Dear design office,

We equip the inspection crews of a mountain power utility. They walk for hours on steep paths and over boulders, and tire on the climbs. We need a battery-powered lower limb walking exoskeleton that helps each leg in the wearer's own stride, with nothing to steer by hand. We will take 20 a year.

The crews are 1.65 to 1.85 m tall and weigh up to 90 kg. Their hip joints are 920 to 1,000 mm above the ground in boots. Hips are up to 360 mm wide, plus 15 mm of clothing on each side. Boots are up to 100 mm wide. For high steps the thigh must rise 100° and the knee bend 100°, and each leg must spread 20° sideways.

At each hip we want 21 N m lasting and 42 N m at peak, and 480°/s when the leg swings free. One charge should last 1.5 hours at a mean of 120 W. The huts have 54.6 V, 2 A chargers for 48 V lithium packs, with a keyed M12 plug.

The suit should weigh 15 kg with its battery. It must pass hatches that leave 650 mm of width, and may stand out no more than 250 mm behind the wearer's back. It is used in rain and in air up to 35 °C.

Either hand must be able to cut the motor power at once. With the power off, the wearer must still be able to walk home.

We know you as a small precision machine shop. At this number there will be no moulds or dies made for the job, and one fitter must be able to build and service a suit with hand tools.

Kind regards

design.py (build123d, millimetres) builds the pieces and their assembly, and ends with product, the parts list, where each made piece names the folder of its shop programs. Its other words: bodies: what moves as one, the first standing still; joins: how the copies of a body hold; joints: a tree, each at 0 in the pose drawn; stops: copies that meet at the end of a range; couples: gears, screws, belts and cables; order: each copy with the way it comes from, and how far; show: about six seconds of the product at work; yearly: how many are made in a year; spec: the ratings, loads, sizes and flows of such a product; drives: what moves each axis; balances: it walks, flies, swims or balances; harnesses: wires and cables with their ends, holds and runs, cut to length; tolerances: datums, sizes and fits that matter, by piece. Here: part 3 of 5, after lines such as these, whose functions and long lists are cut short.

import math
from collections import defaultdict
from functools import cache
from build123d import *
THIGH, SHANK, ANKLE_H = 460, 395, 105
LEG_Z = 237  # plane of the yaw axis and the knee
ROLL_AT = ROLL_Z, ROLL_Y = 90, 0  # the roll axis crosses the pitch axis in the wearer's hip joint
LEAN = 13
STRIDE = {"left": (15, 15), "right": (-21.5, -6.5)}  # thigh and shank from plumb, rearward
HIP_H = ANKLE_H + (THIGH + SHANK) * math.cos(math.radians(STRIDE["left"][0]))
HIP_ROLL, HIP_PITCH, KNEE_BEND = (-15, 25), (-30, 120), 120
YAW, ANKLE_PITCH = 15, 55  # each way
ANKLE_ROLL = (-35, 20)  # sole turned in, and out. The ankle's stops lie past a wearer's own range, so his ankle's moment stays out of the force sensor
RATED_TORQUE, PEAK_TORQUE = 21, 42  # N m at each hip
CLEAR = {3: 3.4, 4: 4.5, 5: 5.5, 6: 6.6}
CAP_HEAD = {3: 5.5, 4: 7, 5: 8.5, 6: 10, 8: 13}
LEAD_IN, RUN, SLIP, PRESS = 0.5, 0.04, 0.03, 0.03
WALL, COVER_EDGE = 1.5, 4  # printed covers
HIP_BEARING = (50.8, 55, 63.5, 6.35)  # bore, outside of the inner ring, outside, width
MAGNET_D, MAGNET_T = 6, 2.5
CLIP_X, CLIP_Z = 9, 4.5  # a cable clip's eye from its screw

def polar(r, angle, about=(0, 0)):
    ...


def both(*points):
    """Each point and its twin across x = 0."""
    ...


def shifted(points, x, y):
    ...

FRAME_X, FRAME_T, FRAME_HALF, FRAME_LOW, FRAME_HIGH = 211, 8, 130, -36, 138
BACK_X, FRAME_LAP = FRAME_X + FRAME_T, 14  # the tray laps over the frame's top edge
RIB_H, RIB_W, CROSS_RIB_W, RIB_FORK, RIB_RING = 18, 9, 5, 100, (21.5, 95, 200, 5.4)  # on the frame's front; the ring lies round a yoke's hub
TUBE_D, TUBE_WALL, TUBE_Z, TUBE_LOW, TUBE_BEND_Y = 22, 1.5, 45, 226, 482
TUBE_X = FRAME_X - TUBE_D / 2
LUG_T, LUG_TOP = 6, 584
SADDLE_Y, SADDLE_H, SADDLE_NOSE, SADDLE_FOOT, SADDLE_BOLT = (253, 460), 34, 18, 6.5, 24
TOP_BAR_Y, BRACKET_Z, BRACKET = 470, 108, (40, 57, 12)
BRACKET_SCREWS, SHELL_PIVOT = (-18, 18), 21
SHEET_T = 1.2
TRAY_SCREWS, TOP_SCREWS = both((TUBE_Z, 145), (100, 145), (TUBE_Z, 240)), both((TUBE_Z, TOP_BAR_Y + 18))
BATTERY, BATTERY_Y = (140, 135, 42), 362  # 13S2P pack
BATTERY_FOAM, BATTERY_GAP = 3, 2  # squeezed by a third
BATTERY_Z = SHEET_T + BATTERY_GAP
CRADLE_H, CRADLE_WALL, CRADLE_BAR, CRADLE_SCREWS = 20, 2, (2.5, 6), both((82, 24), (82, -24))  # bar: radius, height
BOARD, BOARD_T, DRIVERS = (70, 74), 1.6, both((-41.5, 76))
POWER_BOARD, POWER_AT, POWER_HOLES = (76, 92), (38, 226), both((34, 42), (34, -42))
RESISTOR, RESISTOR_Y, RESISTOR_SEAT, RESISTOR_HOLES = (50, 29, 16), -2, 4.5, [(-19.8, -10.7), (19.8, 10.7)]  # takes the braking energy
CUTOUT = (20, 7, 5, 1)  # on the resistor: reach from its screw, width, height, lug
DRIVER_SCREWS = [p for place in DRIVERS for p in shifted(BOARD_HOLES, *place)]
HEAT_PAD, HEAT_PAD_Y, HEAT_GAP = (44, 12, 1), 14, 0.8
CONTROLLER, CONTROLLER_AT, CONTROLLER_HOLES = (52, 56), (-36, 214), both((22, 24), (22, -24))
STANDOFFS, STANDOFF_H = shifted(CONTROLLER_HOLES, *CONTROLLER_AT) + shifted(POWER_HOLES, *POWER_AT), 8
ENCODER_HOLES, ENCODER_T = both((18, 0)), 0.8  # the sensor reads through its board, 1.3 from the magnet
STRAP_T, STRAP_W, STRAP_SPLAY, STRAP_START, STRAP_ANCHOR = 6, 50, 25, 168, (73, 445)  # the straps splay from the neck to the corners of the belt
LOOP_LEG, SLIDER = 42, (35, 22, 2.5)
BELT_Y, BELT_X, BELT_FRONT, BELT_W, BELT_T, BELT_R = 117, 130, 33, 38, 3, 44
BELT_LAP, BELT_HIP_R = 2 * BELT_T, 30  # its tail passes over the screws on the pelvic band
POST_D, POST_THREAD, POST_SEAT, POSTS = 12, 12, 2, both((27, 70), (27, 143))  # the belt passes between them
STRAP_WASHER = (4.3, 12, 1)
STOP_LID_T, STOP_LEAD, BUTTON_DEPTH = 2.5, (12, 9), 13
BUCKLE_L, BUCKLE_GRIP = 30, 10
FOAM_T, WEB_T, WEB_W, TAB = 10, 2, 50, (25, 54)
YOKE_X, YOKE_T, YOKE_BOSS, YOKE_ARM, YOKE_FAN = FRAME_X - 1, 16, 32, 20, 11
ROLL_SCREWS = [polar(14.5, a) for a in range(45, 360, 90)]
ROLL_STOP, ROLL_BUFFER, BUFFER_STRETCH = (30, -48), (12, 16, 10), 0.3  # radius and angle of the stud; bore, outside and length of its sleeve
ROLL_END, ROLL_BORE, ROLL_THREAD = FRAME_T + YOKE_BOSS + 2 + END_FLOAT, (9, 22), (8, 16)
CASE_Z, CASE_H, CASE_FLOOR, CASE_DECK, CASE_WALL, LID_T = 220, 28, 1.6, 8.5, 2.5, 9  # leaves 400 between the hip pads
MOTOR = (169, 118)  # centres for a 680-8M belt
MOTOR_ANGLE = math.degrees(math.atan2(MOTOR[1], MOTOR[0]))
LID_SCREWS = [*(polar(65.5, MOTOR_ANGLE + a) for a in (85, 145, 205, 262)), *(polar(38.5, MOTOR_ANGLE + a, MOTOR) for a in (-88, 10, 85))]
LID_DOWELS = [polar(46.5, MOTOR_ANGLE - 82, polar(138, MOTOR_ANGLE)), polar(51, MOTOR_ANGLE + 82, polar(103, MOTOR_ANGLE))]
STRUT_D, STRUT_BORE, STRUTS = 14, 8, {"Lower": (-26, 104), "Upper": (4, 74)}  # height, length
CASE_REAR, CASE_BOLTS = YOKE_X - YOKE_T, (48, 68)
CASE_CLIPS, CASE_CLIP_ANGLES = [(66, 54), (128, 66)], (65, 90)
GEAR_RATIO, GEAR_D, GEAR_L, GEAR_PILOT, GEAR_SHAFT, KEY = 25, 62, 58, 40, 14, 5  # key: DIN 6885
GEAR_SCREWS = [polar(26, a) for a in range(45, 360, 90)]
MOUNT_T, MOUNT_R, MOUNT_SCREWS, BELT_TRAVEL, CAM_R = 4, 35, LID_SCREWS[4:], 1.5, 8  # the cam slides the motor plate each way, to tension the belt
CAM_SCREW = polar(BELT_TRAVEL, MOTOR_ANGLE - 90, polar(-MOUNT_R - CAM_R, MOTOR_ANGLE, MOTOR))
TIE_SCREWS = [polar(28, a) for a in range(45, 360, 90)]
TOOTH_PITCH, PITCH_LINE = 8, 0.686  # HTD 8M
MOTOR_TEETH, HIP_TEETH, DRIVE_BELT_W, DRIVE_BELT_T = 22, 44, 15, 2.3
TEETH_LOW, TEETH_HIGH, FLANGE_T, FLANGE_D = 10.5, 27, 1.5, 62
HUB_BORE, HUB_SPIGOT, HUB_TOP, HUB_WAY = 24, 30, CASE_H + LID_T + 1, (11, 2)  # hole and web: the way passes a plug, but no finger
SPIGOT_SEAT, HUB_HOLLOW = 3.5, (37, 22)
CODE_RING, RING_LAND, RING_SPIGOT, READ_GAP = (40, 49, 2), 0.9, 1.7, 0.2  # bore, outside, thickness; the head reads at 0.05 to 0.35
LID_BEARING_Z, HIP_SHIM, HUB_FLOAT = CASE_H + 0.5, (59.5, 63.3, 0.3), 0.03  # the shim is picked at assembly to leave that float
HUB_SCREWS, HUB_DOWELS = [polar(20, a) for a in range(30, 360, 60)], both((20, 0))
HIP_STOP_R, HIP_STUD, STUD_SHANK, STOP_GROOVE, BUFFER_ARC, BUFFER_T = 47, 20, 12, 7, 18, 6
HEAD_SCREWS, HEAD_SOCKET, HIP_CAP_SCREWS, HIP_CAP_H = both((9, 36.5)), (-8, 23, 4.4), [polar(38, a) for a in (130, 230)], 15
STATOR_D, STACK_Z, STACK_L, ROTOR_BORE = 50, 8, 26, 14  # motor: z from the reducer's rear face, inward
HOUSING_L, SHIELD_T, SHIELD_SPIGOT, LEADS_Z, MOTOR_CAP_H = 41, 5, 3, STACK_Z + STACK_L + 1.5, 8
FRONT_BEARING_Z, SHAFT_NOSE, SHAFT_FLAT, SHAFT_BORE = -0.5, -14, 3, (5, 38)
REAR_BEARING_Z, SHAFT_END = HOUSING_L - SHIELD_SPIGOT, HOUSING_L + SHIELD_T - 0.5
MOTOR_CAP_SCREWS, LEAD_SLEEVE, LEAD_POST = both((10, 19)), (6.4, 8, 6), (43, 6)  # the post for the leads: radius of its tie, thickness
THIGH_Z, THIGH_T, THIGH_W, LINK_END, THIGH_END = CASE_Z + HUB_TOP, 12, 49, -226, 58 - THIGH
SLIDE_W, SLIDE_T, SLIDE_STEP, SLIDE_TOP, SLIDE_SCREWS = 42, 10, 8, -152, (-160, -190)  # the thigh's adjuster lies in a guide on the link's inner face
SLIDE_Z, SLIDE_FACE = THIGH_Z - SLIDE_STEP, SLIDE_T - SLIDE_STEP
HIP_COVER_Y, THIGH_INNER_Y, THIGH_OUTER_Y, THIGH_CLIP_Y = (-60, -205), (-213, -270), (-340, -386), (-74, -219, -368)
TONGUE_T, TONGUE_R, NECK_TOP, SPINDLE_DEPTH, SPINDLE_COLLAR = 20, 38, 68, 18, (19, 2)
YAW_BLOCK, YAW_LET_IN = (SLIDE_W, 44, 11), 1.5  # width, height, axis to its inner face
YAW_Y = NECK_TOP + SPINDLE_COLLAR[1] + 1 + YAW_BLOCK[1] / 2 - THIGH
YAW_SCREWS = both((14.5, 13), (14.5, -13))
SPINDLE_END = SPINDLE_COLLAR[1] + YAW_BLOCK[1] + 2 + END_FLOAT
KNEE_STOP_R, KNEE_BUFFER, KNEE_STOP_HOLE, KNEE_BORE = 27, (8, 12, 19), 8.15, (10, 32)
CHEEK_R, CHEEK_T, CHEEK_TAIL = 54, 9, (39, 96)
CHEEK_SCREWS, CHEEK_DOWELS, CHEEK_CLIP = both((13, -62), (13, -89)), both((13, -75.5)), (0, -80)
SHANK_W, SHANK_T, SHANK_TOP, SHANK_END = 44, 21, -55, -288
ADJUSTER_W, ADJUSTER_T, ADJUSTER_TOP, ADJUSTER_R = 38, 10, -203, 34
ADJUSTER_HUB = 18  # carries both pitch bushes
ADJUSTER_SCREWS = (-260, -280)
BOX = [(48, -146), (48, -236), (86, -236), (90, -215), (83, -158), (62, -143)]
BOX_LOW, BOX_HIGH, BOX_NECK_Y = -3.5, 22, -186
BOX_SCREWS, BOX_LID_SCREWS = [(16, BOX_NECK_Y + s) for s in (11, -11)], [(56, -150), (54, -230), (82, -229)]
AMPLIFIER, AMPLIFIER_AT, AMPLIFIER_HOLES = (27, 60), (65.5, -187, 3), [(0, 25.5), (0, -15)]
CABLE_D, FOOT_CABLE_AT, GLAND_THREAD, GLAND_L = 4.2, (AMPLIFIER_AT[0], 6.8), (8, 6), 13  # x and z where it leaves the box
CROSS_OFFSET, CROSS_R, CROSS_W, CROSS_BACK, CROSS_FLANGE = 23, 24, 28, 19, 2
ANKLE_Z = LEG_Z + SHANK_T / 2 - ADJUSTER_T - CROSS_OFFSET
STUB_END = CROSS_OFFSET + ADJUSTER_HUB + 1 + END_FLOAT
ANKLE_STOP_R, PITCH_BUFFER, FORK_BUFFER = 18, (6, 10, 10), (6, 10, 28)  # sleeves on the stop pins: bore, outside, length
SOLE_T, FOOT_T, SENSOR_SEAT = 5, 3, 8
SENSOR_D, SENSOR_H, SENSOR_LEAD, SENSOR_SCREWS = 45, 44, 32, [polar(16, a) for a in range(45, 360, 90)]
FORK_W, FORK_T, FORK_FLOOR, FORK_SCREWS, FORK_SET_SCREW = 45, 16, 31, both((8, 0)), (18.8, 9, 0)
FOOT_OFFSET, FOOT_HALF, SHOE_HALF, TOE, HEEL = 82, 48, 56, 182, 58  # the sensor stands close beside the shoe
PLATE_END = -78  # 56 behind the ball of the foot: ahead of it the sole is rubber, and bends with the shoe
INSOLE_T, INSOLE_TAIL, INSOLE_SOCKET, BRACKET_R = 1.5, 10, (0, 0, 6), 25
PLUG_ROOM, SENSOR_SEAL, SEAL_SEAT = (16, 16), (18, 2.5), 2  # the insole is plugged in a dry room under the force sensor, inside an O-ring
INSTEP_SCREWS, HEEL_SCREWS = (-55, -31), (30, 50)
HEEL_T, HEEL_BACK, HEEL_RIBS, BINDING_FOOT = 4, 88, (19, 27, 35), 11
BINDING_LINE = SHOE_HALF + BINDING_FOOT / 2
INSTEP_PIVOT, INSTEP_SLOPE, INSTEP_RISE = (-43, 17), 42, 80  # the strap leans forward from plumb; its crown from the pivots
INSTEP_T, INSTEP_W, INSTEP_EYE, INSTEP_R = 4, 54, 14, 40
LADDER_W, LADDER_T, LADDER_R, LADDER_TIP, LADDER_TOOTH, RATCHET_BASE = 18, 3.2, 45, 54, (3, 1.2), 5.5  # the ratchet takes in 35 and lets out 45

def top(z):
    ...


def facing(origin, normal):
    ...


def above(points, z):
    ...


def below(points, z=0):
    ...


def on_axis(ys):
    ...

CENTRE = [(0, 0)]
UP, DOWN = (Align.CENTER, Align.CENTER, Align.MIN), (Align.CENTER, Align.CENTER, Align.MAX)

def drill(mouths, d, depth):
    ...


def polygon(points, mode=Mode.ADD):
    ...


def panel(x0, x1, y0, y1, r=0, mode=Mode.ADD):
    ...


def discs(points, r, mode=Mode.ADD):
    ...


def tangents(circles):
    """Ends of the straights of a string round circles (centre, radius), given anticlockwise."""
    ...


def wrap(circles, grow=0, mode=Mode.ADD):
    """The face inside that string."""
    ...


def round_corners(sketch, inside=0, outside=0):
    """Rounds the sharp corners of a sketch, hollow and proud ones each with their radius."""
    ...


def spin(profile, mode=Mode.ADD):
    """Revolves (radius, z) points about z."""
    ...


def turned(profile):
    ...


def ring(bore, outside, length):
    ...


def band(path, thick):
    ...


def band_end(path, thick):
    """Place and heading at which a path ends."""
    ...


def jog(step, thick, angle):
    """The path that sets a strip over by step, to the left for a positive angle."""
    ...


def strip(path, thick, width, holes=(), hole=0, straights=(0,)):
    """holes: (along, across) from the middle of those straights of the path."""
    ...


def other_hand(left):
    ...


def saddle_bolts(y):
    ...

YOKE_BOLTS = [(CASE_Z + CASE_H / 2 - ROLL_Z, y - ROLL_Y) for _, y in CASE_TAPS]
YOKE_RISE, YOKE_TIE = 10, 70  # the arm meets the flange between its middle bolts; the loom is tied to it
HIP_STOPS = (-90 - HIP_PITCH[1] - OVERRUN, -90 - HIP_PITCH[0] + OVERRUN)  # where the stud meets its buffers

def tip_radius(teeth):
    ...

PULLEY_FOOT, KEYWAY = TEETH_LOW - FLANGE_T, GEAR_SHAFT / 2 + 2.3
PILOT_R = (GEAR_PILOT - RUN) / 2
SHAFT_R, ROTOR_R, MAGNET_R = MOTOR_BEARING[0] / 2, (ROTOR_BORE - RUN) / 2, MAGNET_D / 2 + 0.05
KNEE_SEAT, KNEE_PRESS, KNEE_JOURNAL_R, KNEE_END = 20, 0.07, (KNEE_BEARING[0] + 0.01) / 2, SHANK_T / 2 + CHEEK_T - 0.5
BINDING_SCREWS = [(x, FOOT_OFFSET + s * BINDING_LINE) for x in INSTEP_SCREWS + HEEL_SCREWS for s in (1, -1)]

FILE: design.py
def sole(thick, first, last, sensor_holes=CLEAR[5], binding_holes=CLEAR[4], tread=()):
    """What lies of the sole between two places along it. Origin under the sensor, y in toward the foot. Turned over, it serves the other foot."""
    ear = BINDING_LINE + 7
    with BuildPart() as plate:
        with BuildSketch() as plan:
            panel(FOOT_HALF - TOE, HEEL, FOOT_OFFSET - FOOT_HALF, FOOT_OFFSET + FOOT_HALF)
            discs([(FOOT_HALF - TOE, FOOT_OFFSET)], FOOT_HALF)
            panel(INSTEP_SCREWS[0] - 8, HEEL, FOOT_OFFSET - ear, FOOT_OFFSET + ear)  # ears for the bindings
            panel(INSTEP_SCREWS[1] + 8, HEEL_SCREWS[0] - 8, FOOT_OFFSET + FOOT_HALF, FOOT_OFFSET + ear, mode=Mode.SUBTRACT)
            wrap([((0, 0), BRACKET_R), ((0, FOOT_OFFSET), BRACKET_R)])
            round_corners(plan, 10, 7)
            discs(SENSOR_SCREWS, sensor_holes / 2, Mode.SUBTRACT)
            discs(BINDING_SCREWS, binding_holes / 2, Mode.SUBTRACT)
            for x in tread:
                with Locations((x, FOOT_OFFSET)):
                    SlotOverall(64, 11, rotation=90, mode=Mode.SUBTRACT)
            panel(first, last, -FOOT_OFFSET, 2 * FOOT_OFFSET, mode=Mode.INTERSECT)
            round_corners(plan, outside=2)
        extrude(amount=thick / 2, both=True)
    return plate.part


def make_foot_plate():
    return sole(FOOT_T, PLATE_END, HEEL + 1)


def make_toe_pad():
    return sole(FOOT_T, -TOE - 1, PLATE_END)


def make_outsole():
    return sole(SOLE_T, -TOE - 1, HEEL + 1, 11, 8.5, range(30 - TOE, HEEL - 10, 19))


def binding_feet(screws):
    """The walls thicken outward into feet that are screwed from below, so the shoe has a flat floor. Bindings: x rearward, y up from the plate, z across the foot."""
    for s in (1, -1):
        with BuildSketch(Plane((screws[0] - 7, 0, 0), x_dir=(0, 0, -1), z_dir=(1, 0, 0))) as foot:
            polygon([(-s * (SHOE_HALF + out), y) for out, y in ((0, 0), (BINDING_FOOT, 0), (BINDING_FOOT, 8), (0, 18))])
        extrude(foot.sketch, screws[1] - screws[0] + 14, (1, 0, 0))
        drill([facing((x, 0, s * BINDING_LINE), (0, -1, 0)) for x in screws], 5, 7.5)  # heat-set inserts


ANCHOR_FACE = SHOE_HALF + BINDING_FOOT
ANCHOR_INSERTS = [facing((x - INSTEP_PIVOT[0], 0, 0), (0, -1, 0)) for x in INSTEP_SCREWS] + above(on_axis(INSTEP_PIVOT[1:]), BINDING_FOOT / 2)


def make_instep_anchor():
    """Screwed to the foot plate from below; strap or ladder swivels on its outer face."""
    half = (INSTEP_SCREWS[1] - INSTEP_SCREWS[0]) / 2 + 7
    with BuildPart() as anchor:
        with BuildSketch():
            wrap([((half - 5, 7), 5), ((0, INSTEP_PIVOT[1]), 9), ((5 - half, 7), 5)])
            panel(-half, half, 0, 7)
        extrude(amount=BINDING_FOOT / 2, both=True)
        drill(ANCHOR_INSERTS, 5, 7.5)  # heat-set inserts
    return anchor.part


INSTEP_STRAP = ([INSTEP_EYE + INSTEP_RISE - INSTEP_R, (INSTEP_R, 90), ANCHOR_FACE + SHOE_HALF - 2 * INSTEP_R, (INSTEP_R, 75), INSTEP_EYE + 1],
                INSTEP_T, INSTEP_W, [(BINDING_FOOT / 2, 0)], CLEAR[4], [2])


def instep_offcuts():
    """What is cut from the strap's leg, which tapers to an eye."""
    leg = INSTEP_STRAP[0][0]
    with BuildSketch(mode=Mode.PRIVATE) as offcuts:
        panel(0, leg, -INSTEP_W / 2, INSTEP_W / 2)
        side = [(INSTEP_EYE, INSTEP_EYE), (2 * INSTEP_EYE, INSTEP_EYE), (leg, INSTEP_W / 2)]
        polygon(side + [(x, -y) for x, y in side[::-1]], Mode.SUBTRACT)
        panel(0, leg, -INSTEP_EYE, INSTEP_EYE, INSTEP_EYE - 2, Mode.SUBTRACT)
        discs([(INSTEP_EYE, 0)], CLEAR[4] / 2)
    return offcuts.sketch


def make_instep_strap():
    """Padded webbing from the inner anchor over the shoe; it carries the ratchet. With the ladder let out it folds aside, and the wearer steps in from above."""
    with BuildPart() as strap:
        add(strip(*INSTEP_STRAP))
        fillet(strap.edges().filter_by(lambda e: abs(e.length - INSTEP_T) < 0.01).group_by(Axis.Y)[-1], INSTEP_EYE)
        extrude(Plane.XZ * instep_offcuts(), INSTEP_T, (0, -1, 0), mode=Mode.SUBTRACT)
    return strap.part


def make_heel_binding():
    with BuildPart() as binding:
        with BuildSketch(Plane.XZ):
            panel(-60, HEEL_BACK, -SHOE_HALF - HEEL_T, SHOE_HALF + HEEL_T, 30)
        extrude(amount=-60)
        with BuildSketch(*[Plane.XZ.offset(-y) for y in HEEL_RIBS]):  # ribs round its back
            panel(30, HEEL_BACK + 1.5, -SHOE_HALF - HEEL_T - 1, SHOE_HALF + HEEL_T + 1, 29.5)
        extrude(amount=-3)
        with BuildSketch(Plane.XZ):
            panel(-60, HEEL_BACK - HEEL_T, -SHOE_HALF, SHOE_HALF, 30 - HEEL_T)
        extrude(amount=-60, mode=Mode.SUBTRACT)
        with BuildSketch() as side:
            polygon([(23, 0), (23, 24), (44, 44), (68, 52), (94, 42), (94, 12), (66, 12), (57, 0)])
            fillet(side.vertices().filter_by(lambda v: v.Y > 10 and v.X < 90), 10)
            with Locations((48, 31)):
                SlotOverall(20, 6, rotation=40, mode=Mode.SUBTRACT)
        extrude(amount=BINDING_LINE, both=True, mode=Mode.INTERSECT)
        binding_feet(HEEL_SCREWS)
    return binding.part


# ======== Bought parts
def make_screw(kind, m, length):
    with BuildPart() as screw:
        shank = [(0, -length), (0.38 * m, -length), (m / 2, 0.12 * m - length), (m / 2, 0)]
        if kind == "Cap":
            high, r = m, CAP_HEAD[m] / 2
            spin([*shank, (r, 0), (r, 0.9 * m), (r - 0.08 * m, m), (0, m)])
        else:
            high, r = 0.55 * m, min(0.95 * m, 5.25)
            spin([*shank, (r, 0), (r, 0.15 * high), (0.91 * r, 0.4 * high), (0.4 * r, high), (0, high)])
        with BuildSketch(top(high)):
            RegularPolygon((0.44 if kind == "Cap" else 0.34) * m, 6)
        extrude(amount=-0.55 * high, mode=Mode.SUBTRACT)
    return screw.part


def make_set_screw(m, length):
    with BuildPart() as screw:
        spin([(0, -length), (0.38 * m, -length), (m / 2, 0.12 * m - length), (m / 2, 0), (0, 0)])
        with BuildSketch():
            RegularPolygon(0.29 * m, 6)
        extrude(amount=-0.65 * m, mode=Mode.SUBTRACT)
    return screw.part


def make_dowel(d, length):
    return turned([(0, 0), (0.4 * d, 0), (d / 2, d / 10), (d / 2, length - d / 10), (0.4 * d, length), (0, length)])


def make_thumb_screw():
    return turned([(0, -8), (1.5, -8), (2, -7.5), (2, 0), (8, 0), (8, 3), (7.5, 3.5), (0, 3.5)])


def make_bush(bore, outside, length, flange):
    """z = 0 lies under the flange."""
    return turned([(bore / 2, 1 - length), (outside / 2, 1 - length), (outside / 2, 0), (flange / 2, 0), (flange / 2, 1), (bore / 2 + 0.7, 1), (bore / 2, 0.3)])


def make_inner_ring(bore, middle, outside, width):
    return ring(bore, middle, width)


def make_outer_ring(bore, middle, outside, width):
    return ring(middle + 0.4, outside, width)


def raceway(face, crest):
    """Profile along a hip bearing's gap."""
    width = HIP_BEARING[3]
    return [(face, 0), (face, 0.3 * width), (crest, 0.3 * width), (crest, 0.7 * width), (face, 0.7 * width), (face, width)]


def make_hip_bearing_inner_ring():
    bore, middle, _, width = HIP_BEARING
    return turned([*raceway(middle / 2, middle / 2 + 1.5), (bore / 2, width), (bore / 2, 0)])


def make_hip_bearing_outer_ring():
    _, middle, outside, width = HIP_BEARING
    return turned([*raceway(middle / 2 + 0.2, middle / 2 + 1.6), (outside / 2, width), (outside / 2, 0)])


def make_magnet():
    return turned([(0, 0), (MAGNET_D / 2, 0), (MAGNET_D / 2, MAGNET_T), (0, MAGNET_T)])


def make_o_ring(bore, cord):
    with BuildPart() as seal:
        Torus((bore + cord) / 2, cord / 2)
    return seal.part


def make_insert(m, length):
    return turned([(m / 2, 0), (m / 2, -length), (m / 2 + 0.5, -length), (m / 2 + 0.5, 0)])


def make_clinch_nut():
    return turned([(2, -0.9), (2.7, -0.9), (2.7, 0), (3.95, 0), (3.95, 2), (2, 2)])


def make_grommet(bore, hole, wall):
    r = hole / 2
    return turned([(bore / 2, -2), (r + 0.5, -2), (r + 1.25, 0), (r, 0), (r, wall), (r + 1.25, wall), (r + 0.5, wall + 2), (bore / 2, wall + 2)])


def make_tube_plug():
    r, bore = TUBE_D / 2 - 0.1, TUBE_D / 2 - TUBE_WALL
    ribs = [point for z in (-11, -8, -5) for point in ((bore - 1, z), (bore, z + 1.5), (bore, z + 2), (bore - 1, z + 2))]  # 1 oversize, drawn folded
    return turned([(0, 0), (bore - 2, 0), (bore - 2, -11), *ribs, (bore - 1, 0), (r, 0), (r, 2), (r - 1, 3), (0, 3)])


def make_cable_clip(bore):
    with BuildPart() as clip:
        with BuildSketch(Plane.XZ):
            panel(-4, CLIP_X, 0, 2)
            panel(CLIP_X - 3.3, CLIP_X + 3.3, 0, CLIP_Z + 3.3, 2)
            discs([(CLIP_X, CLIP_Z)], bore / 2, Mode.SUBTRACT)
        extrude(amount=3.5, both=True)
        drill(below(CENTRE), 3.2, 2)
    return clip.part


def make_reducer_case():
    """z = 0 is the output face; the motor's pilot enters the rear."""
    with BuildPart() as case:
        spin([(9, -GEAR_L + 2.5), (GEAR_PILOT / 2, -GEAR_L + 2.5), (GEAR_PILOT / 2, -GEAR_L), (GEAR_D / 2, -GEAR_L), (GEAR_D / 2, 0), (PILOT_R, 0), (PILOT_R, 3),
              (8.55, 3), (8.55, -GEAR_L + 18), (9, -GEAR_L + 18)])
        drill(above(GEAR_SCREWS, 0), 5, 11)
        drill(below(TIE_SCREWS, -GEAR_L), 3, 11)
    return case.part


KEY_Z, KEY_L = 11, 14


def make_reducer_output():
    with BuildPart() as shaft:
        start, shoulder, end = 18.5 - GEAR_L - MOUNT_T, PULLEY_FOOT, TEETH_HIGH - 0.5
        spin([(0, start), (8.5, start), (8.5, shoulder), (GEAR_SHAFT / 2, shoulder), (GEAR_SHAFT / 2, end), (0, end)])
        with Locations((GEAR_SHAFT / 2 - 0.5, 0, KEY_Z)):
            Box(KEY, KEY, KEY_L, align=UP, mode=Mode.SUBTRACT)
        drill(above(CENTRE, end), 5, 12)
    return shaft.part


def make_reducer_input():
    with BuildPart() as sun:
        spin([(0, -18.4), (8.4, -18.4), (8.4, -17.9), (8.9, -17.9), (8.9, -3), (0, -3)])
        with BuildSketch(top(SHAFT_NOSE - 0.5)):
            Circle(SHAFT_R)
            panel(-SHAFT_R, SHAFT_R, SHAFT_FLAT, SHAFT_R + 1, mode=Mode.SUBTRACT)
        extrude(amount=15, mode=Mode.SUBTRACT)
    return sun.part


def make_motor_stator():
    r = (STATOR_D - RUN) / 2
    return turned([(17.5, -4), (23, -4), (23, 0), (r, 0), (r, STACK_L), (23, STACK_L), (23, STACK_L + 4), (17.5, STACK_L + 4), (17.5, STACK_L), (16.5, STACK_L), (16.5, 0), (17.5, 0)])


def make_motor_rotor():
    return ring(ROTOR_BORE, 32, STACK_L + 2)


def make_key():
    with BuildPart() as key:
        Box(KEY, KEY, KEY_L, align=UP)
    return key.part


def make_drive_belt():
    wheels = [((0, 0), tip_radius(HIP_TEETH)), ((math.hypot(*MOTOR), 0), tip_radius(MOTOR_TEETH))]
    a, b = (Vector(p) for p in tangents(wheels)[:2])
    along = (b - a).normalized()
    teeth = [a + along * s + Vector(-along.Y, along.X) * 0.8 for s in range(28, int((b - a).length) - 18, TOOTH_PITCH)]
    with BuildPart() as belt:
        with BuildSketch():
            wrap(wheels, DRIVE_BELT_T)
            wrap(wheels, mode=Mode.SUBTRACT)
            discs([(p.X, s * p.Y) for p in teeth for s in (1, -1)], 2.55)  # teeth on the free spans only
        extrude(amount=DRIVE_BELT_W / 2, both=True)
    return belt.part


def make_hip_encoder_head():
    """Stands on the case and reaches over the ring."""
    with BuildPart() as head:
        with BuildSketch():
            panel(-13, 13, 31, 42, 2)
        extrude(amount=3)
        with BuildSketch(top(CODE_RING[2] - RING_LAND + READ_GAP)):
            panel(-8, 8, 17, 32)
        extrude(amount=5.7)
        drill(below(HEAD_SCREWS), 3.2, 3)
        with Locations(*[(s * HEAD_SOCKET[0], *HEAD_SOCKET[1:]) for s in (1, -1)]):
            Box(5.4, 7.2, 3, mode=Mode.SUBTRACT)
    return head.part


def make_force_sensor():
    r = SENSOR_D / 2
    with BuildPart() as sensor:
        spin([(0, 0), (r, 0), (r, 10), (r - 1.5, 11), (r - 1.5, 13), (r, 14), (r, SENSOR_H - 2), (r - 2, SENSOR_H), (0, SENSOR_H)])
        with Locations(facing((r + 6, 0, SENSOR_LEAD), (1, 0, 0))):
            Cylinder(3.5, 8, align=DOWN)
        drill(below(SENSOR_SCREWS) + above(FORK_SCREWS, SENSOR_H), 5, 11)
        drill(below(CENTRE), *PLUG_ROOM)
        drill([facing((0, -r, SENSOR_LEAD - 2), (0, -1, 0))], 18, 2.5)  # the sunk lid of its electronics
    return sensor.part


def make_battery():
    with BuildPart() as pack:
        Box(*BATTERY, align=UP)
        fillet(pack.edges(), 3)
    return pack.part


def make_thermal_pad():
    with BuildPart() as pad:
        with BuildSketch():
            RectangleRounded(*HEAT_PAD[:2], 2)
        extrude(amount=HEAT_PAD[2])
    return pad.part


def make_stop_button():
    return turned([(0, -BUTTON_DEPTH), (8, -BUTTON_DEPTH), (8, 0), (11, 0), (11, 3), (7, 3), (7, 9), (14.5, 10), (14.5, 16), (10, 20), (0, 20.6)])


def make_start_button():
    return turned([(0, -BUTTON_DEPTH), (6, -BUTTON_DEPTH), (6, 0), (8.5, 0), (7.5, 2.5), (4.5, 2.5), (4.5, 4), (0, 4.5)])


def make_charge_socket():
    """With its cap screwed on."""
    return turned([(0, -BUTTON_DEPTH), (4.5, -BUTTON_DEPTH), (4.5, -8), (6, -8), (6, 0), (8.5, 0), (8.5, 3), (7, 3), (7, 7), (7.5, 7), (7.5, 12), (6.5, 13), (0, 13)])


def make_panel_nut(m):
    with BuildPart() as nut:
        with BuildSketch():
            RegularPolygon(m / 2 + 1.5, 6, major_radius=False)
            Circle(m / 2, mode=Mode.SUBTRACT)
        extrude(amount=3)
    return nut.part


def make_cable_gland():
    bore, (thread, deep) = CABLE_D / 2, GLAND_THREAD
    with BuildPart() as gland:
        spin([(bore, -deep), (thread / 2, -deep), (thread / 2, 0), (5.2, 0), (5.2, GLAND_L - 2), (3.5, GLAND_L), (bore, GLAND_L)])
        with BuildSketch(top(0), top(5)):
            RegularPolygon(5.5, 6, major_radius=False)
            Circle(bore, mode=Mode.SUBTRACT)
        extrude(amount=3)
    return gland.part


def make_brake_resistor():
    long, wide, high = RESISTOR
    with BuildPart() as resistor:
        Box(long, 14, high, align=UP)
        fillet(resistor.edges().filter_by(Axis.X).group_by(Axis.Z)[-1], 4)
        Box(long, wide, 2, align=UP)
        drill(below(RESISTOR_HOLES), 3.2, 2)
    return resistor.part


def make_thermal_cutout():
    """Lies on the resistor's flange, its lug under one of the screws."""
    long, wide, high, lug = CUTOUT
    with BuildPart() as cutout:
        with BuildSketch():
            panel(-long, wide / 2, -wide / 2, wide / 2)
            Circle(1.6, mode=Mode.SUBTRACT)
        extrude(amount=lug)
        with BuildSketch():
            panel(-long, -4, -wide / 2, wide / 2)
        extrude(amount=high)
    return cutout.part


def make_left_sole_sensor():
    """A thin insole with a pressure cell under heel and ball; its tail reaches under the force sensor."""
    x, y, high = INSOLE_SOCKET
    with BuildPart() as insole:
        with BuildSketch():
            wrap([((FOOT_HALF - TOE, FOOT_OFFSET), FOOT_HALF - 6), ((HEEL - 36, FOOT_OFFSET), 32)])
            panel(x - INSOLE_TAIL / 2, x + INSOLE_TAIL / 2, y, FOOT_OFFSET)
        extrude(amount=INSOLE_T)
        with Locations((x, y)):
            Box(12, 7, high, align=UP)
        with Locations(INSOLE_SOCKET):
            Box(5.4, 4.6, 3.2, align=DOWN, mode=Mode.SUBTRACT)
    return insole.part


def make_right_sole_sensor():
    return other_hand(make_left_sole_sensor())


PACK_STRAP_END = [12, *jog(2 * CRADLE_BAR[0] - 0.2, WEB_T, -45), 2]
PACK_STRAP_SIDE = [*PACK_STRAP_END, (CRADLE_BAR[0], 180), BATTERY_GAP + BATTERY[2] - CRADLE_BAR[1] - 3, (3, -90)]


def make_battery_strap():
    """Over the pack and round both bars of the cradle; each end is hooked back on itself."""
    return strip([*PACK_STRAP_SIDE, BATTERY[0] - 6, *PACK_STRAP_SIDE[::-1]], WEB_T, TAB[0])


def make_main_switch():
    with BuildPart() as switch:
        Box(21, 15, 2, align=UP)
        with BuildSketch(Plane.XZ):
            polygon([(-8.3, 2), (8.3, 2), (8.3, 5.1), (-8.3, 3.1)])
        extrude(amount=5, both=True)
        Box(19, 12.7, 11, align=DOWN)
        with Locations(*both((3.5, 0))):
            Box(0.8, 4.8, 17.1, align=DOWN)
    return switch.part


def make_cuff_buckle():
    """A side-release buckle, shut; the webbing enters both ends, near the face that lies toward the leg."""
    with BuildPart() as buckle:
        with Locations((0, 2.5)):
            Box(BUCKLE_L, 9, WEB_W + 8)
        fillet(buckle.edges().group_by(Axis.Y)[-1], 2.5)
        with Locations(*both((BUCKLE_L / 2, 0))):
            Box(2 * BUCKLE_GRIP, WEB_T, WEB_W, mode=Mode.SUBTRACT)
        with Locations((0, 0, WEB_W / 2 + 7), (0, 0, -WEB_W / 2 - 7)):
            Cylinder(7, 20, rotation=(90, 0, 0), mode=Mode.SUBTRACT)
    return buckle.part


def make_belt_buckle():
    """A cam buckle, shut: one end of the belt is sewn in, the other runs through under the cam."""
    with BuildPart() as buckle:
        with Locations((0, -BELT_LAP / 2 - 1)):
            Box(BUCKLE_L, 14, BELT_W + 8)
        fillet(buckle.edges(), 2)
        with Locations((BUCKLE_L / 2, 0)):
            Box(2 * BUCKLE_GRIP, BELT_T, BELT_W, mode=Mode.SUBTRACT)
        with Locations((0, -BELT_LAP)):
            Box(BUCKLE_L, BELT_T, BELT_W, mode=Mode.SUBTRACT)
    return buckle.part


def make_ladder_lock():
    with BuildPart() as lock:
        Box(TAB[0] + 7, 28, 3 * WEB_T)
        fillet(lock.edges().filter_by(Axis.Z), 3)
        Box(*TAB, WEB_T, mode=Mode.SUBTRACT)
        with Locations((0, TAB[1] / 2, -WEB_T)):
            Box(*TAB, WEB_T, mode=Mode.SUBTRACT)
    return lock.part


def make_strap_slider():
    with BuildPart() as slider:
        with BuildSketch():
            RectangleRounded(*SLIDER[:2], 4)
            with Locations(*on_axis(((STRAP_T + WEB_T) / 2, -(STRAP_T + WEB_T) / 2))):
                Rectangle(TAB[0], WEB_T, mode=Mode.SUBTRACT)
        extrude(amount=SLIDER[2])
    return slider.part


LADDER_LEG = LADDER_W / 2 + INSTEP_RISE + INSTEP_T + RATCHET_BASE + 0.2 - LADDER_R


def make_instep_ladder():
    """The pliant toothed strap from the outer anchor, which the ratchet draws in."""
    (pitch, deep), tip, back = LADDER_TOOTH, ANCHOR_FACE + LADDER_TIP, LADDER_LEG + LADDER_R + LADDER_T
    with BuildPart() as ladder:
        with BuildSketch():
            add(band([LADDER_LEG, (LADDER_R, 90), tip - LADDER_R], LADDER_T))
            for y in range(tip, LADDER_R + pitch, -pitch):  # teeth on the straight only
                polygon([(back, y), (back - deep, y), (back, y - pitch + 1)], Mode.SUBTRACT)
        extrude(amount=LADDER_W / 2, both=True)
        fillet(ladder.edges().filter_by(Axis.Y).group_by(Axis.X)[0], LADDER_W / 2 - 1)
        drill([facing((LADDER_W / 2, 0, 0), (0, 1, 0))], CLEAR[4], LADDER_T)
    return ladder.part


def make_ratchet_buckle():
    with BuildPart() as buckle:
        with BuildSketch(Plane.YZ) as side:
            polygon([(-14, 0), (14, 0), (22, 12), (4, 14), (-14, 10.5)])
            round_corners(side, outside=1)
        extrude(amount=12, both=True)
        drill(below(CENTRE), 4, RATCHET_BASE)
        with Locations((0, 0, RATCHET_BASE)):
            Box(LADDER_W + 0.6, 50, LADDER_T + 0.5, align=UP, mode=Mode.SUBTRACT)
    return buckle.part


# ======== Where each copy sits, and the order in which they go together
PLACES, BODIES = defaultdict(list), defaultdict(list)
JOINS, JOINTS, STOPS, COUPLES, DRIVES, HARNESSES = [], [], [], [], [], []
FRONT, REAR, UPWARD, DOWNWARD, OUT, IN = (-1, 0, 0), (1, 0, 0), (0, 1, 0), (0, -1, 0), (0, 0, 1), (0, 0, -1)
LOCKED = ", thread lock"  # every screw goes in with medium-strength lock; pins and thin bearing rings are glued with retaining compound
# Bought bushes and buffers are drawn as they sit; their own oversize makes the press
HIPS = Plane((0, 0, HIP_H), x_dir=(1, 0, 0), z_dir=(0, -1, 0)).location


def at(origin, z=OUT, x=None):
    return Plane(origin, x_dir=x or (REAR if z[0] == 0 else (0, 0, -z[0])), z_dir=z).location


def spots(points, z, way=OUT):
    return [at((x, y, z), way) for x, y in points]


class Link:
    """A frame on a body. All is given for the left side; on the right it is mirrored in the wearer's middle plane."""

    def __init__(self, body, frame, side="left"):
        self.body, self.frame, self.side = body, frame, side

    def moved(self, place=Location(), body=None):
        return Link(f"{self.side} {body}" if body else self.body, self.frame * place, self.side)

    def point(self, x=0, y=0, z=0):
        p = (self.frame * Pos(x, y, z)).position
        return Vector(p.X, p.Y if self.side == "left" else -p.Y, p.Z)

    def way(self, direction):
        return self.point(*direction) - self.point()

    def add(self, piece, place, even="x"):
        """One copy. even: the piece's own axis across which it is symmetric, or mirrored for the other hand."""
        own = self.moved(place)
        x, z = own.way(REAR), own.way(OUT)
        if self.side == "right":
            x, z = -x if even == "x" else x, -z if even == "z" else z
        PLACES[piece].append(Plane(own.point(), x_dir=x, z_dir=z).location)
        BODIES[self.body].append(f"{piece}-{len(PLACES[piece])}")
        return BODIES[self.body][-1]

    def fit(self, steps, piece, places=Location(), way=None, even="x", join=None, travel=60, **words):
        """One step of the order. The copies come from way, or else along their own z."""
        several = isinstance(places, list)
        places = places if several else [places]
        names = [self.add(piece, place, even) for place in places]
        way = self.way(way) if way else self.moved(places[0]).way(OUT)
        steps.append({"put": names, **(words or {"from": way, "travel": travel})})
        if join:
            JOINS.extend([name, *join] for name in names)
        return names if several else names[0]

    def screws(self, steps, size, points, z, way=OUT):
        return self.fit(steps, size + LOCKED, spots(points, z, way), travel=int(size.split("x")[-1]) + 20)

    def strap_screw(self, steps, size, place):
        """Holds webbing under a wide washer."""
        own = self.moved(place)
        own.fit(steps, "Wide washer M4", travel=15)
        own.screws(steps, size, CENTRE, STRAP_WASHER[2])

    def bearing(self, steps, name, turning, place, way):
        """Both rings in one step: the outer on this link, the inner on the turning one."""
        rings = [self.add(f"{name} outer ring", place), turning.add(f"{name} inner ring", turning.frame.inverse() * self.frame * place)]
        steps.append({"put": rings, "from": self.way(way), "travel": 50})
        return rings

    def bring(self, steps, group, its_steps, way, travel=80):
        steps += [{"group": f"{self.side} {group}", "steps": its_steps}, {"put": [f"@{self.side} {group}"], "from": self.way(way), "travel": travel}]

    def hinge(self, name, on, origin, axis, limits=None, pose=0, stop=None):
        joint = {"name": f"{self.side} {name}", "type": "hinge", "on": on.body, "moves": self.body, "at": self.point(*origin), "axis": self.way(axis)}
        if limits:
            joint["range"] = [limit - pose for limit in limits]
        if stop:  # nothing holds it: the wearer's leg is the load that moves it, and let go it hangs between its stops
            joint |= {"holds_by": "load", "lifted": True, "posed": bool(pose)}
            STOPS.extend({"joint": joint["name"], "at": end, "between": stop} for end in joint["range"])
        JOINTS.append(joint)
        return joint["name"]

    def gland(self, steps, place):
        """Through a box's wall, with its nut inside."""
        name = self.fit(steps, "Cable gland", place, travel=20)
        inside = self.moved(place * at((0, 0, -WALL), IN))
        inside.fit(steps, "Cable gland nut", path=[inside.way(OUT) * GLAND_THREAD[1], self.way(OUT) * 30])
        return name

    def clip(self, steps, piece, point, z, angle=0):
        """Screws a clip down, and gives its hold on the wires."""
        own = self.moved(Location((*point, z), angle))
        name = own.fit(steps, piece, even="y", travel=15)
        own.screws(steps, "Button screw M3x6", CENTRE, 2)
        return {"by": name, "at": own.point(CLIP_X, 0, CLIP_Z), "along": own.way(UPWARD)}


def stride(side):
    thigh, shank = STRIDE[side]
    ankle = HIP_H - THIGH * math.cos(math.radians(thigh)) - SHANK * math.cos(math.radians(shank))
    return thigh, shank, round(math.degrees(math.acos(ankle / math.hypot(HEEL, ANKLE_H)) - math.atan2(HEEL, ANKLE_H)), 2)


TRUNK = Link("trunk", HIPS * Rot(0, 0, LEAN))
BACK = TRUNK.moved(at((BACK_X, 0, 0), REAR))  # on the rear face of the waist frame: x to the wearer's right, z rearward


def fit_trunk(steps):
    frame = BACK.fit(steps, "Waist frame", Pos(0, 0, -FRAME_T))
    stops = BACK.fit(steps, "Roll buffer", spots(both(polar(*ROLL_STOP, ROLL_AT))[::-1], -FRAME_T, IN), join=(frame, "press"))
    BACK.fit(steps, "Roll pin", spots(both(ROLL_AT)[::-1], 0, IN), OUT, travel=80)
    BACK.screws(steps, "Cap screw M4x12", both(*shifted(ROLL_SCREWS, *ROLL_AT)), 4)
    BACK.fit(steps, "Belt post", spots(POSTS, POST_SEAT - FRAME_T - RIB_H, IN), travel=30)
    BACK.screws(steps, "Cap screw M5x25", POSTS, -FRAME_T)
    hoop, tube_z = [], TUBE_X - BACK_X
    tube = BACK.fit(hoop, "Back frame", Pos(0, TUBE_BEND_Y, tube_z))
    BACK.fit(hoop, "Hanging lug", Pos(0, TUBE_BEND_Y, tube_z - LUG_T / 2), UPWARD, join=(tube, "weld"))  # TIG
    for y in SADDLE_Y[::-1]:  # slid up from the tube's ends; the epoxy sets once they are screwed down
        BACK.fit(hoop, "Saddle", [at((x, y, tube_z), UPWARD) for x in (-TUBE_Z, TUBE_Z)], DOWNWARD, join=(tube, "glue"), travel=y - TUBE_LOW + SADDLE_H)
    BACK.fit(hoop, "Tube plug", spots(both((TUBE_Z, TUBE_LOW)), tube_z, DOWNWARD), join=(tube, "press"), travel=20)
    BACK.bring(steps, "hoop", hoop, IN)
    BACK.fit(steps, "Top bar", Pos(0, TOP_BAR_Y, -FRAME_T))
    for y in SADDLE_Y:
        BACK.screws(steps, "Cap screw M5x14", saddle_bolts(y), -FRAME_T - SADDLE_FOOT, IN)
    sheet = []
    tray = BACK.fit(sheet, "Back tray")
    BACK.fit(sheet, "Clinch nut", spots(shifted(CRADLE_SCREWS, 0, BATTERY_Y), 0, IN), join=(tray, "press"))
    BACK.fit(sheet, "Standoff", spots(STANDOFFS, 0), IN, join=(tray, "press"))
    BACK.bring(steps, "tray", sheet, OUT)
    BACK.screws(steps, "Button screw M4x8", TRAY_SCREWS + TOP_SCREWS, SHEET_T)
    bracket_x = BRACKET_Z + BRACKET[2] / 2
    BACK.fit(steps, "Shell bracket", spots(both((bracket_x, TOP_BAR_Y)), 0))
    BACK.screws(steps, "Button screw M4x10", both(*[(bracket_x, TOP_BAR_Y + y) for y in BRACKET_SCREWS]), 3)
    return dict(zip(STRIDE, stops))


def fit_motor(steps, hip):
    """Builds the motor on its reducer."""
    gear = hip.moved(Pos(*MOTOR))
    output = gear.moved(body="motor pulley")
    motor = gear.moved(at((0, 0, -MOUNT_T - GEAR_L), IN, FRONT))
    rotor = motor.moved(body="rotor")
    reducer = [gear.add("Reducer case", Pos(0, 0, -MOUNT_T)), output.add("Reducer output", Location(), "y"), rotor.add("Reducer input", Location())]
    steps.append({"put": reducer})
    gear.fit(steps, "Motor plate", Pos(0, 0, -MOUNT_T / 2), even="z")
    gear.screws(steps, "Cap screw M5x12", GEAR_SCREWS, 0)
    built, spindle = [], []
    housing = motor.fit(built, "Motor housing")
    motor.fit(built, "Motor lead grommet", at((0, GEAR_D / 2 + 0.5 - LEAD_SLEEVE[2], LEADS_Z), UPWARD), join=(housing, "glue"), travel=15)
    motor.bearing(built, "Motor bearing", rotor, Pos(0, 0, FRONT_BEARING_Z), OUT)
    stator = motor.fit(built, "Motor stator", Pos(0, 0, STACK_Z), join=(housing, "glue"), travel=HOUSING_L)
    shaft = rotor.fit(spindle, "Rotor shaft")
    magnets = rotor.fit(spindle, "Motor rotor", Pos(0, 0, STACK_Z - 1), join=(shaft, "glue"), travel=HOUSING_L)
    rotor.fit(spindle, "Encoder magnet", Pos(0, 0, SHAFT_END - MAGNET_T), join=(shaft, "glue"))
    motor.bring(built, "rotor set", spindle, OUT)
    motor.bearing(built, "Motor bearing", rotor, Pos(0, 0, REAR_BEARING_Z), OUT)
    motor.fit(built, "End shield", Location((0, 0, HOUSING_L), 180))
    motor.bring(steps, "motor", built, OUT)
    end = motor.moved(Location((0, 0, HOUSING_L + SHIELD_T), 180))
    end.screws(steps, "Cap screw M3x55", TIE_SCREWS, 0)
    encoder = end.fit(steps, "Encoder board")
    end.screws(steps, "Button screw M3x6", ENCODER_HOLES, ENCODER_T)
    return dict(output=output, rotor=rotor, motor=motor, end=end, reducer=reducer, by=[stator, magnets], housing=housing, encoder=encoder)

def fit_hip(order, side, roll_stop):
    trunk, hand, steps, geared = Link("trunk", TRUNK.frame, side), side.title(), [], []
    hip = trunk.moved(Pos(0, 0, CASE_Z), "hip")
    hub = hip.moved(Rot(0, 0, stride(side)[0] - LEAN), "thigh")
    case = hip.fit(steps, f"{hand} hip case")
    dowels = spots(LID_DOWELS, CASE_H - 7)
    hip.fit(steps, "Dowel 5x16", dowels, join=(case, "glue"))
    drive = fit_motor(geared, hip)
    output = drive["output"]
    hip.bring(steps, "geared motor", geared, IN)
    hip.fit(steps, "Washer M4", spots(MOUNT_SCREWS, -MOUNT_T, IN), travel=20)
    hip.screws(steps, "Cap screw M4x12", MOUNT_SCREWS, -MOUNT_T - 0.8, IN)  # tightened once the cam is set
    output.fit(steps, "Key", Pos(GEAR_SHAFT / 2 - 0.5, 0, KEY_Z), path=[output.way(REAR) * 8, output.way(OUT) * 30])
    small = output.fit(steps, "Motor pulley", even="y")
    first = hip.bearing(steps, "Hip bearing", hub, Pos(0, 0, CASE_DECK - HIP_BEARING[3]), OUT)
    large = hub.fit(steps, "Hip pulley")
    belt = hip.fit(steps, "Drive belt", Location((0, 0, (TEETH_LOW + TEETH_HIGH) / 2), MOTOR_ANGLE), even="y")
    output.fit(steps, "Pulley flange", Pos(0, 0, TEETH_HIGH))
    output.screws(steps, "Cap screw M5x12", CENTRE, TEETH_HIGH + FLANGE_T)
    second = hip.bearing(steps, "Hip bearing", hub, Pos(0, 0, LID_BEARING_Z), OUT)
    hip.fit(steps, "Hip shim", Pos(0, 0, LID_BEARING_Z + HIP_BEARING[3]), travel=20)
    lid = hip.fit(steps, f"{hand} hip lid", Pos(0, 0, CASE_H))
    ends = [Location((0, 0, CASE_H + LID_T - STOP_GROOVE + BUFFER_T / 2), angle) * Rot(over, 0, 0) for angle, over in zip(HIP_STOPS, (180, 0))]
    hip.fit(steps, "Hip buffer", ends, OUT, even="z", join=(lid, "glue"), travel=20)
    JOINS.extend([rings[1], large, "glue"] for rings in (first, second))  # the outer rings slide, so the lid comes off for the belt
    hip.screws(steps, "Cap screw M4x12", LID_SCREWS, CASE_H + LID_T - 4.2)
    hip.fit(steps, "Tension cam", Location((*CAM_SCREW, -MOUNT_T / 2), MOTOR_ANGLE), IN, even="z", travel=20)
    hip.screws(steps, "Cap screw M4x12", [CAM_SCREW], -MOUNT_T, IN)
    hub.fit(steps, "Dowel 4x16", spots(HUB_DOWELS, HUB_TOP - 8), join=(large, "glue"))
    hub.fit(steps, "Hip encoder ring", at((0, 0, RING_LAND), IN), join=(large, "glue"))
    inner = hip.moved(Rot(0, 0, MOTOR_ANGLE) * at((0, 0, 0), IN, FRONT))
    head = inner.fit(steps, "Hip encoder head")
    inner.screws(steps, "Button screw M3x8", HEAD_SCREWS, 3)
    arm, bushed = trunk.moved(at((YOKE_X, ROLL_Y, ROLL_Z), FRONT), "hip"), []
    yoke = arm.fit(bushed, f"{hand} hip yoke")
    for place in (at((0, 0, 0), IN), Pos(0, 0, YOKE_BOSS)):
        arm.fit(bushed, "Roll bush", place, join=(yoke, "press"))
    clips = [{"tie": yoke, "at": arm.point(*polar(YOKE_TIE, YOKE_RISE), YOKE_T + 2), "along": arm.way(polar(1, YOKE_RISE))}]
    hip.bring(steps, "yoke", bushed, REAR)
    arm.screws(steps, "Cap screw M6x25", YOKE_BOLTS[2:], 0, IN)
    for (name, (y, length)), bolt in zip(STRUTS.items(), YOKE_BOLTS):
        hip.fit(steps, f"{name} strut", at((CASE_REAR, y, CASE_H / 2), FRONT), OUT)
        arm.screws(steps, f"Cap screw M6x{length + YOKE_T + 10}", [bolt], 0, IN)
    face = hip.moved(at((0, 0, 0), IN))
    clips += [face.clip(steps, "Loom clip", (x, -y), 0, angle) for (x, y), angle in zip(CASE_CLIPS, CASE_CLIP_ANGLES)][::-1]
    trunk.bring(order, "hip drive", steps, FRONT, 120)
    end = trunk.moved(at((BACK_X - ROLL_END, ROLL_Y, ROLL_Z), FRONT))
    end.fit(order, "Wide washer M8")
    end.screws(order, "Cap screw M8x16", CENTRE, 2)

    arm.hinge("hip roll", trunk, (0, 0, YOKE_BOSS / 2), OUT if side == "left" else IN, HIP_ROLL, stop=[yoke, roll_stop])
    forward = IN if side == "left" else OUT
    pitch = hub.hinge("hip pitch", hip, (0, 0, CASE_H / 2), forward, HIP_PITCH, LEAN - stride(side)[0])
    pulley = output.hinge("motor pulley", hip, (0, 0, 0), forward)
    rotor = drive["rotor"].hinge("rotor", hip, (0, 0, STACK_Z), OUT if side == "left" else IN)
    COUPLES.append({"follows": pulley, "drive": pitch, "between": [small, large], "belt": belt})
    COUPLES.append({"follows": rotor, "drive": pulley, "ratio": GEAR_RATIO, "between": [drive["reducer"][2], drive["reducer"][1]], "unit": True})
    # 0.5 N m lasting and 1 N m at the driver's limit, 4000 rpm, through 25:1 and 2:1 at 85%
    DRIVES.append({"joint": pitch, "by": drive["by"], "rated": RATED_TORQUE, "peak": PEAK_TORQUE, "speed": 480, "brake": False})
    return dict(drive, trunk=trunk, hip=hip, hub=hub, inner=inner, head=head, clips=clips)


def fit_leg(order, side, hub):
    """Builds the leg from the shank link up and down, and bolts it to the hub."""
    thigh_angle, shank_angle, foot_angle = stride(side)
    thigh = hub.moved(Pos(0, 0, HUB_TOP))
    knee = thigh.moved(Pos(0, -THIGH, LEG_Z - THIGH_Z), "knee")
    shank = knee.moved(Rot(0, 0, shank_angle - thigh_angle), "shank")
    cross = shank.moved(Location((0, -SHANK, ANKLE_Z - LEG_Z), foot_angle - shank_angle), "ankle")
    steps, core, block, ankle, face = [], [], [], [], SHANK_T / 2

    tongue = knee.fit(core, "Knee tongue", even="z")
    shaft = knee.fit(core, "Knee shaft", join=(tongue, "press"))
    knee.fit(core, "Encoder magnet", Pos(0, 0, KNEE_END - MAGNET_T), join=(shaft, "glue"))
    neck = knee.moved(at((0, NECK_TOP, 0), UPWARD))
    neck.fit(core, "Yaw spindle", join=(tongue, "press"))

    link = shank.fit(steps, "Shank link")
    shank.fit(steps, "Dowel 4x36", spots(CHEEK_DOWELS, -18), join=(link, "glue"))
    inner, outer = shank.moved(at((0, 0, -face), IN, FRONT)), shank.moved(Pos(0, 0, face))
    cheek = inner.fit(steps, "Knee cheek")
    inner.screws(steps, "Cap screw M5x12", CHEEK_SCREWS, CHEEK_T - 5.2)
    JOINS.append([inner.bearing(steps, "Knee bearing", knee, Location(), IN)[1], shaft, "press"])
    pin = shank.fit(steps, "Stop pin 8x36", Pos(0, -KNEE_STOP_R, -18), join=(cheek, "glue"))
    buffer = shank.fit(steps, "Knee buffer", Pos(0, -KNEE_STOP_R, -KNEE_BUFFER[2] / 2), join=(pin, "press"))
    shank.bring(steps, "knee core", core, OUT)
    JOINS.append([outer.bearing(steps, "Knee bearing", knee, Location(), OUT)[1], shaft, "press"])
    outer.fit(steps, "Knee cheek")
    outer.screws(steps, "Cap screw M5x12", CHEEK_SCREWS, CHEEK_T - 5.2)
    encoder = outer.fit(steps, "Encoder board", Pos(0, 0, CHEEK_T))
    outer.screws(steps, "Button screw M3x6", ENCODER_HOLES, CHEEK_T + ENCODER_T)
    knee_clip = outer.clip(steps, "Loom clip", CHEEK_CLIP, CHEEK_T)

    head = shank.moved(Pos(0, -SHANK, face - ADJUSTER_T))
    adjuster = head.fit(ankle, "Shank adjuster")
    for place in (at((0, 0, 0), IN), Pos(0, 0, ADJUSTER_HUB)):
        head.fit(ankle, "Pitch bush", place, join=(adjuster, "press"))
    bushed = []
    cross_piece = cross.fit(bushed, "Ankle cross")
    for way in (FRONT, REAR):
        cross.fit(bushed, "Ankle bush", at((way[0] * CROSS_W / 2, 0, 0), way), join=(cross_piece, "press"))
    pin = cross.fit(bushed, "Stop pin 6x20", Pos(0, ANKLE_STOP_R, CROSS_OFFSET - 11), join=(cross_piece, "glue"))
    ankle_stop = cross.fit(bushed, "Pitch buffer", Pos(0, ANKLE_STOP_R, CROSS_OFFSET - 1), join=(pin, "press"))
    cross.bring(ankle, "cross", bushed, IN)
    cross.fit(ankle, "Wide washer M6", Pos(0, 0, STUB_END))
    cross.screws(ankle, "Button screw M6x12", CENTRE, STUB_END + 2)
    shank.bring(steps, "ankle joint", ankle, OUT)
    shank.screws(steps, "Cap screw M5x20", on_axis(ADJUSTER_SCREWS), face)

    yaw = thigh.moved(Pos(0, YAW_Y, LEG_Z - THIGH_Z))
    yaw_block = yaw.fit(block, "Yaw block")
    for way in (UPWARD, DOWNWARD):
        yaw.fit(block, "Yaw bush", at((0, way[1] * YAW_BLOCK[1] / 2, 0), way), join=(yaw_block, "press"))
    yaw.bring(steps, "yaw bearing", block, UPWARD)
    neck.fit(steps, "Wide washer M6", Pos(0, 0, SPINDLE_END))
    neck.screws(steps, "Cap screw M6x80", CENTRE, SPINDLE_END + 2)
    slide = thigh.fit(steps, "Thigh adjuster", Pos(0, 0, -SLIDE_STEP))
    thigh.screws(steps, "Cap screw M5x12", shifted(YAW_SCREWS, 0, YAW_Y), SLIDE_FACE - 5.2)
    upper = []
    thigh_link = thigh.fit(upper, "Thigh link")
    thigh.fit(upper, "Hip stop stud", Pos(0, -HIP_STOP_R), IN, join=(thigh_link, "press"))
    thigh.fit(upper, "Hub grommet", Pos(0, 0, SPIGOT_SEAT), travel=15)
    thigh.bring(steps, "upper thigh", upper, OUT)
    thigh.screws(steps, "Cap screw M5x20", on_axis(SLIDE_SCREWS), -SLIDE_STEP, IN)
    clips = [thigh.clip(steps, "Cable clip", (0, y), THIGH_T if y > LINK_END else SLIDE_FACE) for y in THIGH_CLIP_Y]
    thigh.bring(order, "leg", steps, OUT)
    thigh.screws(order, "Cap screw M5x16", HUB_SCREWS, THIGH_T - 5.2)

    forward, backward = (IN, OUT) if side == "left" else (OUT, IN)
    knee.hinge("thigh yaw", thigh, (0, THIGH + YAW_Y, 0), UPWARD if side == "left" else DOWNWARD, (-YAW, YAW), stop=[tongue, slide])
    shank.hinge("knee", knee, (0, 0, 0), backward, (0, KNEE_BEND), shank_angle - thigh_angle, [buffer, tongue])
    cross.hinge("ankle pitch", shank, (0, 0, CROSS_OFFSET), forward, (-ANKLE_PITCH, ANKLE_PITCH), shank_angle - foot_angle, [ankle_stop, adjuster])
    return dict(thigh=thigh, shank=shank, cross=cross, cross_piece=cross_piece, knee_encoder=encoder, leg_clips=[*clips, knee_clip])


def fit_foot(order, cross, cross_piece):
    foot, steps = cross.moved(body="foot"), []
    plate_top = SOLE_T + FOOT_T - ANKLE_H
    flat = foot.moved(at((0, plate_top, 0), UPWARD))
    plate = flat.fit(steps, "Foot plate", Pos(0, 0, -FOOT_T / 2), even="z")
    insole = flat.fit(steps, f"{foot.side.title()} sole sensor", join=(plate, "glue"))
    flat.fit(steps, "Sensor bracket", join=(plate, "glue"))
    seal = flat.fit(steps, "Sensor seal", Pos(0, 0, SENSOR_SEAT - SEAL_SEAT / 2), travel=20)
    sensor = flat.fit(steps, "Force sensor", Pos(0, 0, SENSOR_SEAT), even="y")
    flat.screws(steps, "Button screw M5x20", SENSOR_SCREWS, -FOOT_T, IN)
    fork = foot.fit(steps, "Ankle fork", way=UPWARD, even="z")
    flat.screws(steps, "Cap screw M5x16", FORK_SCREWS, SENSOR_SEAT + SENSOR_H + 8)
    buffer = foot.fit(steps, "Fork buffer", at((-FORK_BUFFER[2] / 2, -ANKLE_STOP_R, 0), REAR), UPWARD)
    pin = foot.fit(steps, "Stop pin 6x45", at((-FORK_W / 2, -ANKLE_STOP_R, 0), REAR), join=(fork, "glue"))
    JOINS.append([buffer, pin, "press"])
    shoe, heel = foot.moved(Pos(0, plate_top, -FOOT_OFFSET)), []
    cup = shoe.fit(heel, "Heel binding", even="z")
    shoe.fit(heel, "Insert M4", [at((x, 0, s * BINDING_LINE), DOWNWARD) for x in HEEL_SCREWS for s in (1, -1)], join=(cup, "press"), travel=20)
    shoe.bring(steps, "heel", heel, UPWARD)
    for name, way in (("inner", IN), ("outer", OUT)):
        block, built = shoe.moved(at((INSTEP_PIVOT[0], 0, way[2] * BINDING_LINE), way, (way[2], 0, 0))), []
        anchor = block.fit(built, "Instep anchor")
        for mouth in ANCHOR_INSERTS:
            block.fit(built, "Insert M4", mouth.location, join=(anchor, "press"), travel=20)
        block.bring(steps, f"{name} anchor", built, UPWARD)
    flat.screws(steps, "Button screw M4x8", BINDING_SCREWS, -FOOT_T, IN)
    rise, pivots = polar(1, 90 + INSTEP_SLOPE), {}
    for s in (1, -1):  # x up the strap, y in toward the shoe
        pivots[s] = shoe.moved(at((*INSTEP_PIVOT, s * ANCHOR_FACE), (*polar(-s, INSTEP_SLOPE), 0), (*rise, 0)))
    crown, instep = pivots[-1].moved(at((INSTEP_RISE + INSTEP_T, ANCHOR_FACE, 0), REAR, OUT)), []
    pivots[-1].fit(instep, "Instep strap", Pos(-INSTEP_EYE, 0), even="z")
    crown.fit(instep, "Ratchet buckle")
    crown.strap_screw(instep, "Button screw M4x10", at((0, 0, -INSTEP_T), IN))
    crown.bring(steps, "instep", instep, OUT)
    pivots[1].fit(steps, "Instep ladder", Pos(-LADDER_W / 2, 0), DOWNWARD, even="z", travel=80)
    for s, thick in ((1, LADDER_T), (-1, INSTEP_T)):
        pivots[s].strap_screw(steps, "Button screw M4x10", at((0, -thick, 0), DOWNWARD))
    rubber = []
    outsole = flat.fit(rubber, "Outsole", Pos(0, 0, -FOOT_T - SOLE_T / 2), even="z", join=(plate, "glue"))
    toe = flat.fit(rubber, "Toe pad", Pos(0, 0, -FOOT_T / 2), even="z", join=(outsole, "glue"))
    JOINS.append([insole, toe, "glue"])
    flat.bring(steps, "rubber sole", rubber, IN)
    foot.bring(order, "foot", steps, DOWNWARD, 40)
    foot.fit(order, "Dowel 8x45", at((-FORK_W / 2, 0, 0), REAR))
    foot.fit(order, "Set screw M3x5" + LOCKED, at(FORK_SET_SCREW, UPWARD), travel=10)
    foot.hinge("ankle roll", cross, (0, 0, 0), FRONT if foot.side == "left" else REAR, ANKLE_ROLL, stop=[buffer, cross_piece])
    return dict(flat=flat, sensor=sensor, insole=insole, seal=seal)


RESISTOR_FLANGE = BACK.moved(Pos(0, RESISTOR_Y, RESISTOR_SEAT - FRAME_T + 2))


def fit_electrics(steps):
    BACK.fit(steps, "Thermal pad", spots(shifted(DRIVERS, 0, HEAT_PAD_Y), -HEAT_GAP), join=("Waist frame-1", "glue"))
    BACK.fit(steps, "Motor driver board", spots(DRIVERS, 0))
    BACK.screws(steps, "Button screw M3x6", DRIVER_SCREWS, BOARD_T)
    BACK.fit(steps, "Power board", Pos(*POWER_AT, STANDOFF_H))
    BACK.fit(steps, "Controller board", Pos(*CONTROLLER_AT, STANDOFF_H))
    BACK.screws(steps, "Button screw M3x6", STANDOFFS, STANDOFF_H + BOARD_T)
    BACK.fit(steps, "Battery gasket", Pos(0, BATTERY_Y, SHEET_T), join=("Back tray-1", "glue"))
    cradle = BACK.fit(steps, "Battery cradle", Pos(0, BATTERY_Y, SHEET_T))
    BACK.screws(steps, "Button screw M4x8", shifted(CRADLE_SCREWS, 0, BATTERY_Y), SHEET_T + 3)
    BACK.fit(steps, "Battery", Pos(0, BATTERY_Y, BATTERY_Z))
    beside_bar = at((-BATTERY[0] / 2 - WEB_T - 2 * CRADLE_BAR[0], BATTERY_Y, SHEET_T + CRADLE_BAR[1]), DOWNWARD, IN)
    BACK.fit(steps, "Battery strap", beside_bar * band_end(PACK_STRAP_END, WEB_T).inverse(), join=(cradle, "tie"), in_place="threaded")
    RESISTOR_FLANGE.fit(steps, "Brake resistor", Pos(0, 0, -2))
    RESISTOR_FLANGE.fit(steps, "Thermal cutout", Pos(*RESISTOR_HOLES[1]))
    for hole, z in zip(RESISTOR_HOLES, (0, CUTOUT[3])):
        RESISTOR_FLANGE.screws(steps, "Button screw M3x8", [hole], z)


def fit_amplifier(order, side, shank):
    steps, posts = [], shifted(AMPLIFIER_HOLES, *AMPLIFIER_AT[:2])
    box = shank.fit(steps, f"{side.title()} amplifier box")
    shank.fit(steps, "Insert M3", spots(posts, AMPLIFIER_AT[2]) + spots(BOX_LID_SCREWS, BOX_HIGH), join=(box, "press"))  # melted in by their knurls
    amplifier = shank.fit(steps, "Amplifier board", Pos(*AMPLIFIER_AT))
    shank.screws(steps, "Button screw M3x5", posts, AMPLIFIER_AT[2] + BOARD_T)
    gland = shank.gland(steps, at((FOOT_CABLE_AT[0], BOX[1][1], FOOT_CABLE_AT[1]), DOWNWARD))
    shank.bring(order, "amplifier", steps, OUT)
    shank.screws(order, "Button screw M3x8", BOX_SCREWS, SHANK_T / 2 + 2)
    return dict(amplifier=amplifier, gland=gland)
